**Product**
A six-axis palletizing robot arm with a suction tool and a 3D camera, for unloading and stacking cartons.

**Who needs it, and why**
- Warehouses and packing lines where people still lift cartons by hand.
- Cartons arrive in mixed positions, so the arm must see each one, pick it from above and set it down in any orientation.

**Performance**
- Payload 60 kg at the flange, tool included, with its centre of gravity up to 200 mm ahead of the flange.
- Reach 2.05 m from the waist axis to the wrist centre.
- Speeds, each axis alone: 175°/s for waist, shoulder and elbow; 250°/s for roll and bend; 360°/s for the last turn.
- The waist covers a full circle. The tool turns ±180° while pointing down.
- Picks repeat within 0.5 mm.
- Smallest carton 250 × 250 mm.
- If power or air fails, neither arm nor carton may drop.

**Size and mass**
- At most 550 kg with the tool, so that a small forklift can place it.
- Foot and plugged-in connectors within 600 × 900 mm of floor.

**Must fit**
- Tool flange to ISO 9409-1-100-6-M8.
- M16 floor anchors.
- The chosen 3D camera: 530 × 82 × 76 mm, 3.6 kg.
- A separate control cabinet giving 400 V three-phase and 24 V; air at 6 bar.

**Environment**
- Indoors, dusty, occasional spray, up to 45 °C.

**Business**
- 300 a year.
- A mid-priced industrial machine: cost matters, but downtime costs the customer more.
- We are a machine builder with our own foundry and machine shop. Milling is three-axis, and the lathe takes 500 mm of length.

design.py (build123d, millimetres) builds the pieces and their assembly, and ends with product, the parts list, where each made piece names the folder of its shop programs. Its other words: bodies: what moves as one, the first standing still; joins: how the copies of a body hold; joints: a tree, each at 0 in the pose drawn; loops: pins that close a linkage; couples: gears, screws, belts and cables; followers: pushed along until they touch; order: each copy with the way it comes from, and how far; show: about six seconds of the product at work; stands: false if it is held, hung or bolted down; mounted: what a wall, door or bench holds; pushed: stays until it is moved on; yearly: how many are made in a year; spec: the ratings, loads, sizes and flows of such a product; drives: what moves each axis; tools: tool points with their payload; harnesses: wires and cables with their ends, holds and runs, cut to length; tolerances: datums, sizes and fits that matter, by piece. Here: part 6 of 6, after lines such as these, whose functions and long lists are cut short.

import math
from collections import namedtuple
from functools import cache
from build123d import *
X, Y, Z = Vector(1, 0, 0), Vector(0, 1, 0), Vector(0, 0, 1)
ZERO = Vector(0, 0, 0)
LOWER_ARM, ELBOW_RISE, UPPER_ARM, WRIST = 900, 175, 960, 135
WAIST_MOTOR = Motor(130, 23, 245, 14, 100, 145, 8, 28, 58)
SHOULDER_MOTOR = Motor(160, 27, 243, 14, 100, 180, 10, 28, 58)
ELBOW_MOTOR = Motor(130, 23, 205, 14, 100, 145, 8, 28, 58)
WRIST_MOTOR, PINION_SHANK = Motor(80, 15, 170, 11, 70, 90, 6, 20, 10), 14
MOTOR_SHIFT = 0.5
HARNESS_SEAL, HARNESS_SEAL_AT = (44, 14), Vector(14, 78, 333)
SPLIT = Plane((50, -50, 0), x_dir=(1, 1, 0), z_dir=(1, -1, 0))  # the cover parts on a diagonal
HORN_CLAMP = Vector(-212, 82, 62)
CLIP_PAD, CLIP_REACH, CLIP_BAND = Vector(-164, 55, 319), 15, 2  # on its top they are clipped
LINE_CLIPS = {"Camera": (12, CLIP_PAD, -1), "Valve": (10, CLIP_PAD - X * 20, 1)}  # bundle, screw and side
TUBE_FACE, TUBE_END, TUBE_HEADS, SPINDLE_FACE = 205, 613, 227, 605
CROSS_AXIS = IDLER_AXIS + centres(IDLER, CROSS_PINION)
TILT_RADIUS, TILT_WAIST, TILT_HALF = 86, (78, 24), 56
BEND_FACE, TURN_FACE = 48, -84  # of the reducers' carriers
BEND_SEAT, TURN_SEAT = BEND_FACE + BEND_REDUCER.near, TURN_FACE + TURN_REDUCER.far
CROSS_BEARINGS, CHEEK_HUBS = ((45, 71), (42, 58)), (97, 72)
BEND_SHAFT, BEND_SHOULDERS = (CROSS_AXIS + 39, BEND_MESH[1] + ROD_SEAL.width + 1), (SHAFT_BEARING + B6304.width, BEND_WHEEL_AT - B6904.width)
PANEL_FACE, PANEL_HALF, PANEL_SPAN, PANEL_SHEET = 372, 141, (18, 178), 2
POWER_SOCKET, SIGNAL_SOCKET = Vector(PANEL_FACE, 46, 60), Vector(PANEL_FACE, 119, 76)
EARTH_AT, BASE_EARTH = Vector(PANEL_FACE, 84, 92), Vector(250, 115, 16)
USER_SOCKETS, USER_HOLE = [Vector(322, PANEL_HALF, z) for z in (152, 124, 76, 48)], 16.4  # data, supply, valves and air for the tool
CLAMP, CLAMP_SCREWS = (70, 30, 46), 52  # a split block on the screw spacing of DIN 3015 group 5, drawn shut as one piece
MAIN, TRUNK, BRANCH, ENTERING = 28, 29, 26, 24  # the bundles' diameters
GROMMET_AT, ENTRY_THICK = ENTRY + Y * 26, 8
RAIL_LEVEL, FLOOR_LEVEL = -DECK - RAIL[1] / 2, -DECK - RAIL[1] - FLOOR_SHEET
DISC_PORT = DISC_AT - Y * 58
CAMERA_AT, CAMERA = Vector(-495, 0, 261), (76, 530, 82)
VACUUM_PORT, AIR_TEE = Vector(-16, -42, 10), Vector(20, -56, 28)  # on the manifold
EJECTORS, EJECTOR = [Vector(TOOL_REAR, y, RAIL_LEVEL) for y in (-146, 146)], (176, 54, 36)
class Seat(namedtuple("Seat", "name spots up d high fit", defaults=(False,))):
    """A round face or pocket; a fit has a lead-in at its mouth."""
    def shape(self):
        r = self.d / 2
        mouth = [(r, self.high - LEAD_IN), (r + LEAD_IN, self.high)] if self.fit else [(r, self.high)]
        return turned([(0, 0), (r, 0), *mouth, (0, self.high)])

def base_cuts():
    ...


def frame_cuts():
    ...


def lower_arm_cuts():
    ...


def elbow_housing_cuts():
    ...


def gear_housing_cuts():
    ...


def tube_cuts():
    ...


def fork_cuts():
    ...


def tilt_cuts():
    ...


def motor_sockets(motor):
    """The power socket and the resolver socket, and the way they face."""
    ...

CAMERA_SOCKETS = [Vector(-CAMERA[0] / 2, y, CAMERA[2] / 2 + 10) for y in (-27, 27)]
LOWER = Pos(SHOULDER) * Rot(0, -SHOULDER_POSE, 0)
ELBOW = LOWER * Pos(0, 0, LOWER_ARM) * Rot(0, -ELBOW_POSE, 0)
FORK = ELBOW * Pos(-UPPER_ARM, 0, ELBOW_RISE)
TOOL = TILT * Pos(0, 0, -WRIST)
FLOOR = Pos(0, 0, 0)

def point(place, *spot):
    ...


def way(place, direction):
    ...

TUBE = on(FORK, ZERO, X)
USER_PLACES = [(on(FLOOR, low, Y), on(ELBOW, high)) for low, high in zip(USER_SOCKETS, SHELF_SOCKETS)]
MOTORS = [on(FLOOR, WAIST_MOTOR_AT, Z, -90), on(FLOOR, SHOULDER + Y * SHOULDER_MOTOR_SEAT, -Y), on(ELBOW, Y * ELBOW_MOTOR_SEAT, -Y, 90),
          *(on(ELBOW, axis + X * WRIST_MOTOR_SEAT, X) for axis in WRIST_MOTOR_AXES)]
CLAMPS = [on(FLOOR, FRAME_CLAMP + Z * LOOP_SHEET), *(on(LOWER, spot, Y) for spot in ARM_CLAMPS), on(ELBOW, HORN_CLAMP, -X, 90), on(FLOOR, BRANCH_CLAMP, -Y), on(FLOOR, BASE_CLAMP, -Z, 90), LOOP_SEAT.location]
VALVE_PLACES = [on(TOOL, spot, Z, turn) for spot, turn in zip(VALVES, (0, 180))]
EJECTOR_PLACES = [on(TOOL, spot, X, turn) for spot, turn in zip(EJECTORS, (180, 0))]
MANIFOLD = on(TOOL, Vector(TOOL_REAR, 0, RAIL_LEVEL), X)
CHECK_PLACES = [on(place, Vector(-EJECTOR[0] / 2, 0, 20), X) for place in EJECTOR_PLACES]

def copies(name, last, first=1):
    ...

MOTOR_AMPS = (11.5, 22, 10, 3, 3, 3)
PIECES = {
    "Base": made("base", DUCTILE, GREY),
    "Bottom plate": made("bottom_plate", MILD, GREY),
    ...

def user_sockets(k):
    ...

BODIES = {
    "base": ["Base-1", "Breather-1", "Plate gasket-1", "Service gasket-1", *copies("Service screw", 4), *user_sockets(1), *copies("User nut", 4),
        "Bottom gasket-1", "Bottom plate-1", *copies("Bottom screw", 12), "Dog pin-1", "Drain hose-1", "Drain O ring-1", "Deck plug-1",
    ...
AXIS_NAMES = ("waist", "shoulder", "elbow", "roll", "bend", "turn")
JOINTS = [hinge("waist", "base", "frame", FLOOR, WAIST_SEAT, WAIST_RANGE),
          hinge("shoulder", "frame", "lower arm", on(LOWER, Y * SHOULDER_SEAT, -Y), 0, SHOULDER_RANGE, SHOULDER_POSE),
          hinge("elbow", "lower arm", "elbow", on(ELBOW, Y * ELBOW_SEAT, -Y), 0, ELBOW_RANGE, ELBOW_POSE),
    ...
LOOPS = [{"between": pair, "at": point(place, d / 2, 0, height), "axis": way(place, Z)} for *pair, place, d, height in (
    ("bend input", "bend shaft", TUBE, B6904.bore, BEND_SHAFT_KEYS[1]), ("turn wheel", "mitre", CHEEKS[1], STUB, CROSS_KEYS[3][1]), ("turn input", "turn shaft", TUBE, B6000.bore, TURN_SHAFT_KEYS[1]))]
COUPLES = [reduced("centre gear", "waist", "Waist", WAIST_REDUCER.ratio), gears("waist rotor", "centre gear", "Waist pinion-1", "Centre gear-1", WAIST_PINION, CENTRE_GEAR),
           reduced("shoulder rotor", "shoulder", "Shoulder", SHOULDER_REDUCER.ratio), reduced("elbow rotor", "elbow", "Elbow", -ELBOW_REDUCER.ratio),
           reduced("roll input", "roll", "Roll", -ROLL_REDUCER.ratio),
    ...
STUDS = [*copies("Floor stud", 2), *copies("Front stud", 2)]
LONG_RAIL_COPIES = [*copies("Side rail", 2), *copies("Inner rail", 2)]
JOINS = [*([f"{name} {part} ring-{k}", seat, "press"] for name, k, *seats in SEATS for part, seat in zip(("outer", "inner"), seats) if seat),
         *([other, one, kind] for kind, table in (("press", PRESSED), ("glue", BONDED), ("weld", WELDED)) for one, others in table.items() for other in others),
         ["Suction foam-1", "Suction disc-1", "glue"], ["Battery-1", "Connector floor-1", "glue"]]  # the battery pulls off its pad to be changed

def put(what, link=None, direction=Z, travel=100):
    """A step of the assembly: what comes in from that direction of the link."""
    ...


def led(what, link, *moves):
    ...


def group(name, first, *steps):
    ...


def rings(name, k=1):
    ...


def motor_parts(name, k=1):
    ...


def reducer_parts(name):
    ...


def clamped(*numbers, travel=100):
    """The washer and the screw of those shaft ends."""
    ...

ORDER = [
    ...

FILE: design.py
    group("tube", "Arm tube-1", put("@spindle", TUBE), put(copies("Spindle screw", 8), TUBE, Z, 150), put(["Shaft seal-1", *copies("Wrist dowel", 2)], TUBE, -Z)),
    group("bend shaft", "Bend shaft tail-1", put("Rod bush-1", TUBE, -Z), put("Bend shaft-1", TUBE, -Z), put(rings("Shaft front bearing"), TUBE, -Z), put("Pinion shim-1", TUBE, -Z),
          put("Shaft key-1", TUBE, X)),
    group("turn shaft", "Turn shaft-1", put("Turn shaft tail-1", TUBE),  # the pin's hole is made now
          put("Splice pin-1", TUBE, X), put(rings("Rod bearing", 2), TUBE, -Z), put("Rod shim-4", TUBE, -Z), put("Rod key-1", TUBE, X), put("Mitre gear-4", TUBE, -Z), *clamped(4)),
    group("upper arm", "Gear housing-1", put(["Roll seal-1", *copies("Oil plug", 4, 3)], TUBE, -Z), put("@tube", TUBE, -Z, 200), put(rings("Roll bearing"), TUBE, Z, 220),
          put(reducer_parts("Roll"), TUBE, Z, 150), put(copies("Roll case screw", 12), TUBE, Z, 150), put(copies("Roll carrier screw", 8), TUBE, Z, 150),
          put("Roll wheel-1", TUBE), put(copies("Roll wheel screw", 6), TUBE),
          put("@bend shaft", TUBE, -Z, 650), put("Shaft circlip-1", TUBE, -Z), put("Bend bevel pinion-1", TUBE, -Z), put(rings("Shaft rear bearing"), TUBE),
          led("Shaft key-2", TUBE, X * 5, Z * 100), put("Bend input wheel-1", TUBE),
          put("@turn shaft", TUBE, -Z, 700), put("Rod seal-1", TUBE), led("Rod key-2", TUBE, X * 5, Z * 100), put("Turn input wheel-1", TUBE),
          put("Rod shim-5", TUBE), put(rings("Rod bearing"), TUBE), *clamped(10),  # the bearing is drawn on by the shaft's end thread, and later slides into the elbow housing
          put("@wrist", TUBE, -Z), put(copies("Wrist screw", 4), TUBE)),
    put("@upper arm", ELBOW, -X), put(copies("Long housing screw", 4), ELBOW, -X, UPPER_ARM), put(copies("Short housing screw", 2), ELBOW, -X, 300),
    group("elbow motor", motor_parts("Elbow"), put(["Motor O ring-3", "Elbow reducer input-1"], ELBOW, Y), put("Draw bolt-2", ELBOW, Y)),
    put("@elbow motor", ELBOW, -Y, 300), put(copies("Elbow motor screw", 4), ELBOW, -Y, 260),
    *(step for k, pinion, *moves in ((3, "Short pinion-1", X * 54, Y * -100), (2, "Long pinion-1", X * 70, Z * -40), (1, "Roll pinion-1", X * 72, Y * -20)) for step in (
        group(f"wrist motor {k}", motor_parts("Wrist", k), put(f"Wrist motor O ring-{k}", ELBOW, -X), put(pinion, ELBOW, -X)),
        led(f"@wrist motor {k}", ELBOW, *moves, SPLIT.z_dir * 400), put(copies("Wrist motor screw", 4 * k, 4 * k - 3), ELBOW, X, 200))),
    # Connector box, harness and cover
    put("Socket shelf-1", ELBOW, Y), put(copies("Shelf screw", 2), ELBOW, Y), put(user_sockets(2), ELBOW), put(copies("User nut", 8, 5), ELBOW, -Z, 30),
    put(["Camera clip-1", "Valve clip-1"], ELBOW), put(copies("Clip screw", 2), ELBOW),
    group("connector box", "Connector panel-1", put(copies("Clinch nut", 12), FLOOR, -X), put("Connector hood-1", FLOOR), put("Connector floor-1", FLOOR, -Z),
          put(["Plate gasket-1", "Service gasket-1"], FLOOR, X), put(["Blanking plate-1", "Service plate-1", "Power socket-1", "Signal socket-1", *copies("Button cap", 6)], FLOOR, X),
          put([*copies("Panel screw", 8), *copies("Service screw", 4)], FLOOR, X), put("Earth screw-1", FLOOR, X), put(["Earth nut-1", "Socket nut-1"], FLOOR, -X),
          put(user_sockets(1), FLOOR, Y), put(copies("User nut", 4), FLOOR, -Y, 30), put(copies("Standoff", 8), FLOOR, -X), put(copies("Standoff screw", 8), FLOOR, X),
          put(["Brake board-1", "Resolver board-1"], FLOOR, -X), put(copies("Board screw", 8), FLOOR, -X), put("Battery-1", FLOOR, -X)),
    put("Main clamp-1", FLOOR, -Z, 150), put(copies("Clamp screw", 10, 9), FLOOR, -Z, 150),
    put("Harness grommet-1", FLOOR, Y, 200), put("Loop bracket-1", FLOOR, Y, 200), put("Saddle clamp-1", FLOOR, Z, 80), put(copies("Loop screw", 2), FLOOR, Z, 80),
    put("Cable clamp-4", CLAMPS[6]), put(copies("Clamp screw", 2), CLAMPS[6]), put(copies("Clamp nut", 2), CLAMPS[6], -Z, 30),
    put(copies("Cable clamp", 2), LOWER, Y), put(copies("Clamp screw", 6, 3), LOWER, Y),
    put("Branch clamp-1", FLOOR, -Y), put(copies("Clamp screw", 8, 7), FLOOR, -Y), put("Cable clamp-3", ELBOW, -X), put("Cable guard-1", ELBOW, -X), put(copies("Guard screw", 2), ELBOW, -X),
    group("cable entry", "Entry plate-1", put(["Grommet-1", "Entry cover-1"], ELBOW, -X), put(copies("Entry cover screw", 4), ELBOW, -X)),
    put("@cable entry", ELBOW, -X, 60), put(copies("Entry screw", 4), ELBOW, -X, 60),
    put("Base earth screw-1", FLOOR, -Z), led("Base earth nut-1", FLOOR, Z * 30, X * 100),
    put("Box gasket-1", FLOOR, X), put("@connector box", FLOOR, X), put(copies("Box screw", 6), FLOOR, X, 60), put("Power plug-1", FLOOR, X),
    put("Bottom gasket-1", FLOOR, -Z), put("Bottom plate-1", FLOOR, -Z), put([*copies("Bottom screw", 12), "Breather-1"], FLOOR, -Z),
    put("Cover gasket-1", ELBOW, SPLIT.z_dir, 300), put("Elbow cover-1", ELBOW, SPLIT.z_dir, 300), put(copies("Cover screw", 10), ELBOW, SPLIT.z_dir, 250),
    put("Bumper bracket-1", FLOOR), put(copies("Bracket screw", 2), FLOOR), put("Bumper-1", FLOOR, -X, 40), put("Bumper sleeve-1", FLOOR, -X, 40), put("Bumper screw-1", FLOOR, -X, 40),
    put(STUDS, FLOOR), *(put(copies(name, last, last - 1), FLOOR) for last in (2, 4) for name in ("Washer", "Nut")),
    # The tool
    group("camera bracket", "Camera foot-1", put(copies("Camera leg", 2), TOOL), put("Camera plate-1", TOOL, -X)),
    group("suction head", "Suction disc-1", put("Suction stem-1", TOOL),  # the pin's hole is made now
          put("Stem pin-1", TOOL, X), put("Suction foam-1", TOOL, -Z), put("Elbow fitting-1", TOOL)),
    *(group(f"check valve {k}", f"Check valve-{k}", put(f"Check valve O ring-{2 * k - 1}", place, -Z, 20), put(f"Check valve O ring-{2 * k}", place, Z, 20)) for k, place in enumerate(CHECK_PLACES, 1)),

    group("tool frame", "Front rail-1", put(LONG_RAIL_COPIES, TOOL, X), put("Rear rail-1", TOOL, X), put("Tool deck-1", TOOL), put("Tool floor-1", TOOL, -Z),
          put(["Centring ring-1", "Tool dowel-1", *copies("Valve", 2)], TOOL), put(copies("Valve screw", 4), TOOL), put("Vacuum manifold-1", TOOL, X),
          *(put(f"{name}{k}", place) for k, place in enumerate(CHECK_PLACES, 1) for name in ("@check valve ", "Ejector-", "Silencer-")), put(copies("Ejector screw", 6), TOOL, X)),
    put("@tool frame", TOOL, -Z), put(copies("Tool screw", 6), TOOL, -Z), put("@suction head", TOOL, -Z), put(copies("Stem screw", 4), TOOL, Z, 30),
    put("@camera bracket", TOOL, -X), put(copies("Foot screw", 4), TOOL), put("Camera-1", TOOL, -X), put(copies("Camera screw", 4), TOOL, X)]


# ======== Wiring
# Rails, all from the controller's cabinet, which holds the six drives:
#   400 V three-phase to each motor, by the power socket: 11.5, 22 and 10 A to waist, shoulder and elbow, 3 A to each wrist motor (2.4 times that for a second); the shoulder has the poles of 40 A
#   24 V, 3.5 A for the brakes, by the power socket to the brake board: LIFT opens all six; a second line, live only while the cabinet's release key is turned, feeds the buttons
#   24 V, 0.2 A and RS-485 for the resolver board, by the signal socket; the battery keeps the count of turns, and the board reports its voltage
#   24 V, 1.3 A and Ethernet for the camera, 24 V for the valves and the vacuum switch, and air at 6 bar: from the sockets in the box's side,
#   with the arm's harness to the sockets on the elbow's shelf, and on along the outside of the upper arm
# Each motor has a power cable (U, V, W, earth, and its brake from the brake board's J2) and a resolver cable (the resolver board's J1 to J6).
# From the box through the waist the power cables run as single fine-stranded PTFE cores in one copper braid; their jackets begin behind the frame's clamp.
# Their screens are gathered there and earthed on pole 29, and go on to the motors' cases; each resolver cable's screen ends on pin 7 of its plug at the board.
# The stop buttons on cabinet and pendant open two contactors ahead of the drives and cut both brake supplies; springs then close the brakes, and OPEN reports a coil that is still fed.
MOTOR_WIRES, BRAKE_AMPS = (2.5, 4, 1.5, 0.75, 0.75, 0.75), (0.7, 1, 0.7, 0.35, 0.35, 0.35)
BRAKE_INLET, BRAKE_OUTLET = ["+24V_KEY", "LIFT", "GND", "OPEN"], [f"BRAKE{k}" for k in range(1, 7)] + ["GND"] * 6
LINK_NETS = ["+24V", "GND", "RS485_A", "RS485_B"]
MOTOR_PLUGS = ("M17 6", "M23 6", "Mega-Fit 2x3", *["Mini-Fit 2x3"] * 3)
USER_LINES = {"Data": {"kind": "black Cat6 robot cable", "d": 6}, "Supply": {"kind": "4x0.5 robot cable", "d": 6, "amps": 1.3},
              "Valve": {"kind": "8x0.25 robot cable", "d": 6.3, "amps": 0.5}, "Air": {"kind": "blue PU hose 8x5", "d": 8}}


def resolver_nets(axis):
    bridge = (axis + 2) // 3
    return [f"EXCITE{bridge}", f"RETURN{bridge}", f"SIN{axis}", "MID", f"COS{axis}", "MID", "GND"]


def end(copy, by, place, spot, out, **more):
    return {"on": copy, "by": by, "at": point(place, spot), "out": way(place, out), **more}


def hold(place, spot, along, **how):
    return {**how, "at": point(place, spot), "along": way(place, Vector(along).normalized())}


def via(link, *spots):
    return [point(link, spot) for spot in spots]


def tied(*run):
    return {"via": list(run), "cover": "ties"}


def shelf_plug(line, by):
    """Where one of the tool's lines is plugged in on the elbow."""
    return end(f"{line} socket-2", by, USER_PLACES[list(USER_LINES).index(line)][1], Z * 14, Z, keyed="by its coding")


def arm_harness():
    """Power and resolver cables and the tool's lines from the connector box up through the waist and along the lower arm."""
    pins = {str(k + 1): list(POWER_SOCKET + Vector(-8, 7 * (k // 4 - 3.5), 7 * (k % 4 - 1.5))) for k in range(32)}
    large = {pin: pins.pop(pin) for pin in "5678"}
    ends = {"power": end("Power socket-1", "ferrule", FLOOR, POWER_SOCKET - X * 8, -X, pins=pins, amps=16, mm2=2.5),
            "large power": end("Power socket-1", "ferrule", FLOOR, POWER_SOCKET + Vector(-8, -17.5, 0), -X, pins=large, amps=40, mm2=6),
            "brake in": {"board": "Brake board-1", "ref": "J1"}, "brakes": {"board": "Brake board-1", "ref": "J2"},
            "frame jackets": hold(CLAMPS[0], (0, 32, TRUNK / 2), Y, by="strip", body="frame"),
            "elbow jackets": hold(ELBOW, GROMMET_AT + X * 30, X, by="strip", body="elbow")}
    wires = [[net, f"power.{24 + pin}", f"brake in.{pin}", f"0.75 mm2 {colour}", load]
             for pin, (net, colour, load) in enumerate(zip(BRAKE_INLET, ("red", "orange", "blue", "white"), (3.5, 3.5, 3.5, 0.01)), 1)]
    wires.append(["PE", "power.29", "frame jackets.screens", "2.5 mm2 green-yellow flex", 0])
    cables = []
    for axis, (motor, place) in enumerate(zip((WAIST_MOTOR, SHOULDER_MOTOR, ELBOW_MOTOR, *[WRIST_MOTOR] * 3), MOTORS), 1):
        case = f"{AXIS_NAMES[axis - 1].title()} motor case-1" if axis < 4 else f"Wrist motor case-{axis - 3}"
        (power, resolver), out = motor_sockets(motor)
        size, outside, amps = MOTOR_WIRES[axis - 1], axis < 3, [MOTOR_AMPS[axis - 1]] * 3 + [0] + [BRAKE_AMPS[axis - 1]] * 2
        keyed_as = {"keyed": "by the length of its lead, and its number", "row": way(place, Y)}
        ends |= {f"m{axis}": end(case, MOTOR_PLUGS[axis - 1], place, power, out, **keyed_as),
                 f"r{axis}": end(case, "M12 8" if outside else "Micro-Fit 2x4", place, resolver, out, **keyed_as),
                 f"j{axis}": {"board": "Resolver board-1", "ref": f"J{axis}", "keyed": keyed_as["keyed"]}}
        nets = [f"U{axis}", f"V{axis}", f"W{axis}", "PE", f"BRAKE{axis}", "GND"]
        sources = [*(f"{'large ' * (axis == 2)}power.{4 * axis - k}" for k in (3, 2, 1, 0)), f"brakes.{axis}", f"brakes.{axis + 6}"]
        cores = list(zip(nets, "123456", ("black", "brown", "grey", "green-yellow", "red", "blue"), amps))
        wires += [[net, source, f"frame jackets.{axis}{pin}", f"{size if 'power' in source else 0.75} mm2 {colour} PTFE flex 600 V", load] for (net, pin, colour, load), source in zip(cores, sources)]
        if not outside:  # under the elbow's cover the jackets end, and the cores go on in their copper braid
            wires += [[net, f"elbow jackets.{axis}{pin}", f"m{axis}.{pin}", f"{size} mm2 {colour} PTFE flex 600 V", load] for net, pin, colour, load in cores]
        else:  # the brake's pair is thinner
            cores[4:] = [(net, pin, f"{colour} 0.75 mm2", load) for net, pin, colour, load in cores[4:]]
        cables += [{"kind": f"6x{size} screened robot cable", "from": "frame jackets", "to": f"m{axis}" if outside else "elbow jackets",
                    "cores": [[net, f"{axis}{pin}", pin if outside else f"{axis}{pin}", *rest] for net, pin, *rest in cores]},
                   {"kind": "7x0.14 screened robot cable, three twisted pairs and a drain wire", "from": f"j{axis}", "to": f"r{axis}",
                    "cores": [[net, pin, pin, colour, 0.04] for net, pin, colour in zip(resolver_nets(axis), "1234567", ("white", "brown", "green", "yellow", "grey", "pink", "black"))]}]
    for (line, cable), places in zip(USER_LINES.items(), USER_PLACES):  # behind the lower arm they are tied into the arm's bundle
        ends |= {f"{line} {k}": end(f"{line} socket-{k}", "fitting" if line == "Air" else "mould", place, Z * -10, -Z) for k, place in enumerate(places, 1)}
        cables.append(cable | {"from": f"{line} 1", "to": f"{line} 2"})
    holds = {name: hold(place, Z * CLAMP[2] / 2, Y, by=clamp) for name, clamp, place in zip(
        ("arm low", "arm high", "horn", "branch", "base", "loop"), (*copies("Cable clamp", 3), "Branch clamp-1", "Main clamp-1", "Cable clamp-4"), CLAMPS[1:])}
    holds |= {"frame": hold(CLAMPS[0], Z * MAIN / 2, Y, by="Saddle clamp-1"), "box": hold(FLOOR, (195, -10, 60), X), "entry": hold(ELBOW, GROMMET_AT - X * 6, X, by="Grommet-1"),
              "waist": hold(FLOOR, HARNESS_SEAL_AT - Y * 6, Y, by="Harness grommet-1"), "fork": hold(ELBOW, HORN_CLAMP + Vector(-CLAMP[2] / 2, 58, 0), Y, body="elbow"),
              "riser": hold(ELBOW, (-216, 113, 128), (0.6, 0.2, 1), body="elbow")}
    runs = [tied("box", 275, *via(FLOOR, (130, -60, 66), (75, -135, 78)), "base"),
            # Through the waist the cores lie untied and greased in a smooth hose; their loop under the deck winds and unwinds with the turn
            {"via": ["base", 995, *via(FLOOR, (-115, -120, 62), (-150, -20, 46), (-125, 85, 40), (-40, 125, 40), (15, 75, 44), (4, 12, 90), (0, 0, 150), (2, -8, 265), (8, 12, 314)), "waist",
                     61, "frame", 32, "frame jackets"], "cover": "sleeve"},
            tied("frame jackets", 131, "loop", 595, *via(FLOOR, (75, 350, 440), (5, 415, 495), (-85, 380, 555), (-112, 300, 630)), "arm low", 425, *via(LOWER, (0, 274, 460)), "arm high", 560,
                 *via(LOWER, (-5, 284, 780)), *via(ELBOW, (-90, 290, 10), (-205, 235, 56)), "fork", 58, "horn", 230, *via(ELBOW, (-236, 10, 40), (-215, -26, -22)), "entry"),
            tied("fork", 92, *via(ELBOW, (-233, 112, 80)), "riser"), *(["riser", length, f"{line} 2"] for line, length in zip(USER_LINES, (104, 116, 86, 100))),
            *([f"{line} 1", length, *via(FLOOR, (285, 70, 0.5 * spot.Z + 32)), "box"] for line, spot, length in zip(USER_LINES, USER_SOCKETS, (225, 215, 205, 205))),
            tied("frame jackets", 790, *via(FLOOR, (70, 212, 329), (155, 190, 314), (218, 80, 295), (222, -50, 290), (172, -140, 295), (100, -155, 315), (20, -115, 322)), "branch"),
            *(["branch", length, *via(FLOOR, (0, -105, 460), (x - 70, -165, 530), (x - 15, -160, 547)), name] for name, x, length in (("m1", 123, 310), ("r1", 151, 340))),
            *(["branch", length, *via(FLOOR, (-8, -120, 460), (22, -200, z - 4), (18, -265, z)), name] for name, z, length in (("m2", 481, 355), ("r2", 509, 325))),
            ["power", 140, "brake in"], ["brakes", 180, "box"], ["power", 185, "box"], ["large power", 175, "box"], ["entry", 36, "elbow jackets"],
            *([f"j{axis}", length, "box"] for axis, length in enumerate((195, 180, 170, 195, 180, 175), 1))]
    inside = [(-92, -36, -10), (-90, -40, 60), (-50, -46, 96), (50, -50, 100)]
    for axis, power, resolver, *last in ((3, 335, 350, (-70, -110, 112), (-20, -150, 120)), (4, 435, 485, (112, -100, 130)),
                                         (5, 500, 545, (118, -45, 160), (116, -38, 230)), (6, 500, 545, (116, -10, 140), (116, 40, 195))):
        path = via(ELBOW, *inside[:2 if axis == 3 else 4], *last)
        runs += [{"via": ["elbow jackets", power, *path, f"m{axis}"], "cover": "grey braid"}, ["entry", resolver, *path, f"r{axis}"]]
    return {"name": "Arm", "after": "@connector box", "ends": ends, "holds": holds, "runs": runs, "wires": wires, "cables": cables}


def box_harnesses():
    """From the signal socket and the battery to the resolver board, and the earth wires of panel and base"""
    earth = {"name": "Earth", "after": "Earth screw-1", "runs": [["socket", 90, "stud"]], "wires": [["PE", "socket.1", "stud.1", "2.5 mm2 green-yellow"]],
             "ends": {"socket": end("Power socket-1", "ferrule", FLOOR, POWER_SOCKET + Vector(-8, -36, 12), -X), "stud": end("Earth screw-1", "ring M4", FLOOR, EARTH_AT - X * PANEL_SHEET, -Y, row=[-1, 0, 0])}}
    bond = {"name": "Base earth", "after": "Base earth screw-1", "runs": [["stud", 190, *via(FLOOR, (262, 70, 26), (282, 92, 42), (310, 112, 38), (335, 92, 42)), "socket"]],
            "wires": [["PE", "socket.1", "stud.1", "2.5 mm2 green-yellow flex"]],
            "ends": {"socket": end("Power socket-1", "ferrule", FLOOR, POWER_SOCKET + Vector(-8, 36, -12), -X), "stud": end("Base earth screw-1", "ring M5", FLOOR, BASE_EARTH, -Y, row=[0, 0, 1])}}
    return [earth, bond, *({"name": name, "after": "Battery-1", "ends": {"unit": unit, "board": {"board": "Resolver board-1", "ref": ref}}, "runs": [["unit", length, *via(FLOOR, *spots), "board"]],
                      "wires": [[net, f"unit.{pin}", f"board.{pin}", f"AWG24 {colour}", 0.05] for pin, (net, colour) in enumerate(zip(nets, ("red", "black", "green", "yellow")), 1)]}
                     for name, unit, ref, nets, length, spots in (
                         ("Link", end("Signal socket-1", "solder", FLOOR, SIGNAL_SOCKET - X * 12, -X, row=[0, 1, 0], pitch=3), "J7", LINK_NETS, 185, [(325, 95, 92), (322, 10, 94)]),
                         ("Battery", end("Battery-1", "lead", FLOOR, (318, -73, 27), Y, row=[1, 0, 0], pitch=3), "J8", ["BATTERY", "GND"], 90, [(322, -30, 34)])))]


def taped(copy, place, spot, along):
    return hold(place, spot, along, by="tape", on=copy)


def on_top(x, y, along):
    """A hold of the spare length, which lies coiled on top of the elbow."""
    return taped("Elbow housing-1", ELBOW, (x, y, 323.5 + 0.022 * x + 0.04 * y), along)


def clipped(line):
    bundle, spot, hand = LINE_CLIPS[line]
    return hold(ELBOW, spot + Vector(0, hand * CLIP_REACH, bundle / 2 + CLIP_BAND), X, by=f"{line} clip-1")


def camera_harness():
    """Both cables go as one from the near leg to the wrist, with slack to swing over it, and along the upper arm"""
    ends = {name: end("Camera-1", plug, TOOL, CAMERA_AT + socket, Z) for name, plug, socket in zip(("data", "supply"), ("M12 8", "M12 4"), CAMERA_SOCKETS)}
    holds = {"leg": taped("Camera leg-1", TOOL, (-396.5, -75, 279.7), (1, 0, -0.72)), "cheek": taped("Wrist fork-1", FORK, (-83, -64, 39), (0.4, 0.3, 0.87)),
             "cover": taped("Wrist cover-1", FORK, (148, -104, 12), X), "tube": taped("Arm tube-1", FORK, (345, -4, 58), X)}
    holds |= {"nose": clipped("Camera"), "coil": on_top(-10, -20, -Y), "edge": on_top(-105, -25, Y)}
    return {"name": "Camera", "ends": ends | {"data plug": shelf_plug("Data", "M12 8"), "supply plug": shelf_plug("Supply", "M12 4")}, "holds": holds,
            "runs": [["data", 245, *via(TOOL, (-510, -48, 420), (-455, -72, 345)), "leg"], ["supply", 275, *via(TOOL, (-515, 0, 420), (-460, -62, 345)), "leg"],
                     ["leg", 690, *via(FORK, (-310, -110, 30), (-210, -150, 70), (-150, -120, 160), (-85, -70, 130)), "cheek"],
                     ["cheek", 365, *via(FORK, (-92, -104, -14), (-20, -128, -48), (60, -120, -25)), "cover", 262, *via(FORK, (225, -102, -12), (290, -58, 40)), "tube"],
                     ["tube", 800, *via(ELBOW, (-520, 50, 235), (-450, 130, 110), (-370, 145, 180), (-300, 70, 300)), "nose"],
                     tied("nose", 192, *via(ELBOW, (-55, 38, 324)), "coil", 156, *via(ELBOW, (-57, -70, 321)), "edge"),
                     ["edge", 200, "data plug"], ["edge", 235, "supply plug"]],
            "cables": [USER_LINES[line.title()] | {"from": line, "to": f"{line} plug"} for line in ("data", "supply")]}


def valve_harness():
    """The leads of the valves and of the manifold's switch and release valve, and the air supply, hang in a loop between tool and tube, long enough for the whole turn"""
    valves = {f"valve {k}": end(f"Valve-{k}", "lead", place, (x, -13, 20), -Y) for k, (place, x) in enumerate(zip(VALVE_PLACES, (59, -59)), 1)}
    under = FLOOR_LEVEL - 5
    holds = {"far": taped("Tool floor-1", TOOL, (100, 200, FLOOR_LEVEL - 2), Y), "floor": taped("Tool floor-1", TOOL, (130, -90, under), -Y), "tube": taped("Arm tube-1", FORK, (515, 60.5, -4), X)}
    holds |= {"nose": clipped("Valve"), "coil": on_top(15, -15, -Y), "edge": on_top(-127, -30, Y)}
    return {"name": "Valves", "ends": valves | {"air": end("Vacuum manifold-1", "fitting", MANIFOLD, AIR_TEE - Y * 16, -Y), "air plug": shelf_plug("Air", "fitting"),
                                                "plug": shelf_plug("Valve", "M12 8"),
                                                "switch": end("Vacuum manifold-1", "lead", MANIFOLD, (16, -25, EJECTOR[2] + 8), -Y)}, "holds": holds,
            "runs": [["valve 1", 460, *via(TOOL, (115, -322, -30), (100, -285, under), (80, -110, under), (100, -50, under)), "floor"],
                     ["valve 2", 240, *via(TOOL, (115, 322, -30), (104, 285, under)), "far", 296, "floor"], ["air", 230, *via(TOOL, (200, 30, -160), (145, 10, -110)), "floor"],
                     ["switch", 330, *via(TOOL, (246, 34, -130), (205, 50, -175), (140, 28, -115)), "floor"],
                     ["floor", 1300, *via(TOOL, (150, -170, -130), (185, -200, -330), (200, -160, -420), (290, -60, -380), (400, 50, -150), (440, 80, 10)), "tube"],
                     ["tube", 890, *via(ELBOW, (-385, 85, 130), (-385, 110, -10), (-345, 180, 20), (-325, 150, 180), (-280, 85, 300)), "nose"],
                     tied("nose", 252, *via(ELBOW, (-40, 65, 326)), "coil", 242, *via(ELBOW, (-55, -100, 320)), "edge"),
                     ["edge", 212, "plug"], ["edge", 262, "air plug"]],
            "cables": [*({"kind": f"{cores}x0.14 robot cable", "d": d, "from": unit, "to": "plug", "amps": 0.13} for unit, cores, d in (*((valve, 3, 3.3) for valve in valves), ("switch", 4, 3.6))),
                       {"kind": "black PU hose 6x4", "d": 6, "from": "air", "to": "air plug"}]}


def hoses():
    """Air from the tee on the manifold to each valve and on to its ejector; vacuum from the manifold to the disc."""
    lines = [("Vacuum", 12, end("Vacuum manifold-1", "fitting", MANIFOLD, VACUUM_PORT, -Y), end("Elbow fitting-1", "fitting", TOOL, DISC_PORT + Vector(34, 0, 22), X), 345,
              [(170, -22, -145), (60, -50, -120)])]
    for k, hand in ((1, -1), (2, 1)):
        valve, ejector = VALVE_PLACES[k - 1], EJECTOR_PLACES[k - 1]
        lines += [(f"Air to valve {k}", 8, end("Vacuum manifold-1", "fitting", MANIFOLD, AIR_TEE + X * 16 * hand, X * hand), end(f"Valve-{k}", "fitting", valve, (0, 28, 20), Y), *(
                      (800, [(232, -70, -115), (215, -150, -215), (290, -215, -215), (315, -235, -90), (240, -225, 6), (120, -205, 14)]) if hand < 0 else
                      (470, [(255, 110, -100), (268, 170, -30), (200, 200, 8), (110, 205, 12)]))),
                  (f"Air to ejector {k}", 12, end(f"Valve-{k}", "fitting", valve, (0, -32, 20), -Y), end(f"Ejector-{k}", "fitting", ejector, (-70, -42 * hand, 20), Y * -hand), 545,
                   [(66, 368 * hand, -40), (95, 320 * hand, -135), (160, 180 * hand, -165), (210, 100 * hand, -140)])]
    return [{"name": name, "ends": {"a": a, "b": b}, "runs": [["a", length, *via(TOOL, *spots), "b"]], "cables": [{"kind": f"blue PU hose {d}x{d * 2 // 3}", "d": d, "from": "a", "to": "b"}]}
            for name, d, a, b, length, spots in lines]


# A point on each face that sets a bevel gear's mounting distance. Each is held to 0.1, so that no chain of them outruns the shims
MOUNTING_FACES = {"Arm tube": [Vector(TUBE_FACE, 0, 60), Vector(BEND_SHOULDERS[0], 0, 23)],
                  "Wrist fork": [Vector(TUBE_FACE, 0, 60), Vector(CROSS_AXIS, CROSS_BEARINGS[0][0], 22), Vector(CROSS_AXIS, -CROSS_BEARINGS[1][0], 22), Vector(0, BEND_SEAT, 66)],
                  "Tilt housing": [Vector(0, BEND_FACE, 45), Vector(0, -TILT_HALF, 60), Vector(50, 0, TURN_SEAT) + Y * 12]}


def drawing(cuts, faces=(), small=0.05, large=0.08):
    """Registers and bearing seats are H7 and lie within 0.05 (0.08 if over 200 across, 0.15 where a motor is shifted); so do dowel holes."""
    opened = {motor.spigot + MOTOR_SHIFT: 0.15 for motor in (WAIST_MOTOR, WRIST_MOTOR)}
    bores = [{"at": point(FLOOR, spot + cut.up * cut.high / 2), "d": cut.d, "size": "H7", "position": opened.get(cut.d, large if cut.d > 200 else small)}
             for cut in cuts if isinstance(cut, Seat) and cut.fit for spot in cut.spots]
    dowels = [{"at": point(FLOOR, spot - cut.up * cut.depth / 2), "position": small} for cut in cuts if cut.name == "dowel holes" for spot in cut.spots]
    return {"general": "ISO 2768-mK", "features": bores + dowels + [{"at": point(FLOOR, spot), "place": 0.1} for spot in faces]}


product = {
    "name": "Six-axis palletizing robot arm with suction tool",
    "yearly": 300,
    "pieces": PIECES,
    "bodies": BODIES,
    "joins": JOINS,
    "joints": JOINTS,
    "loops": LOOPS,
    "couples": COUPLES,
    "followers": [{"joint": "stop dog", "between": ["Stop dog-1", "Stop pin-1"], "pushed": True}],
    "drives": [{"joint": joint, "by": [f"{motor} motor stator-{k}", f"{motor} motor rotor-{k}"], "rated": rated, "peak": peak, "speed": speed, "brake": True, **more}
               for joint, motor, k, rated, peak, speed, more in (
                   ("waist", "Waist", 1, 1500, 3600, 175, {}), ("shoulder", "Shoulder", 1, 3450, 7000, 175, {}), ("elbow", "Elbow", 1, 1580, 3400, 175, {}),
                   ("roll", "Wrist", 1, 270, 540, 250, {}), ("bend", "Wrist", 2, 240, 500, 250, {"with": "roll"}), ("turn", "Wrist", 3, 130, 260, 360, {"with": "bend"}))],
    "tools": [{"on": "Tool flange-1", "at": point(TOOL, ZERO), "payload_kg": 60}],
    "harnesses": [arm_harness(), *box_harnesses(), camera_harness(), valve_harness(), *hoses()],
    "order": ORDER,
    "show": [{"move": dict(zip(AXIS_NAMES, pose)), "seconds": seconds} for *pose, seconds in (
        (0, 55, -12, 0, -51, 0, 1.4), (0, 20, -18, 0, -10, 0, 0.9), (180, 20, -18, 25, -10, 60, 1.6), (180, 58, -8, 0, -58, 60, 1.2), (0, 0, 0, 0, 0, 0, 1.9))],
    "stands": False,
    "mounted": ["Base-1", *STUDS],
    "tolerances": {name: drawing(cuts(), MOUNTING_FACES.get(name, ())) for name, cuts in (
                      ("Base", base_cuts), ("Turning frame", frame_cuts), ("Elbow housing", elbow_housing_cuts), ("Gear housing", gear_housing_cuts), ("Arm tube", tube_cuts),
                      ("Wrist fork", fork_cuts), ("Tilt housing", tilt_cuts))}
                  | {"Lower arm": drawing(lower_arm_cuts(), (), 0.3, 0.3),  # no mesh spans it, and its true length is calibrated
                     "together": [["Turn shaft", "Turn shaft tail"], ["Suction stem", "Suction disc"]]},
    "spec": {"grams": 425000 + 20000, "volts": 400, "watts": 4500,
             "flows": [{"of": "air", "bar": 0.7, "in": point(TOOL, DISC_PORT - Z * 16), "out": point(TOOL, DISC_PORT + Vector(30, 0, 22)), "bore": 6}]},  # the 0.7 bar are a vacuum
}
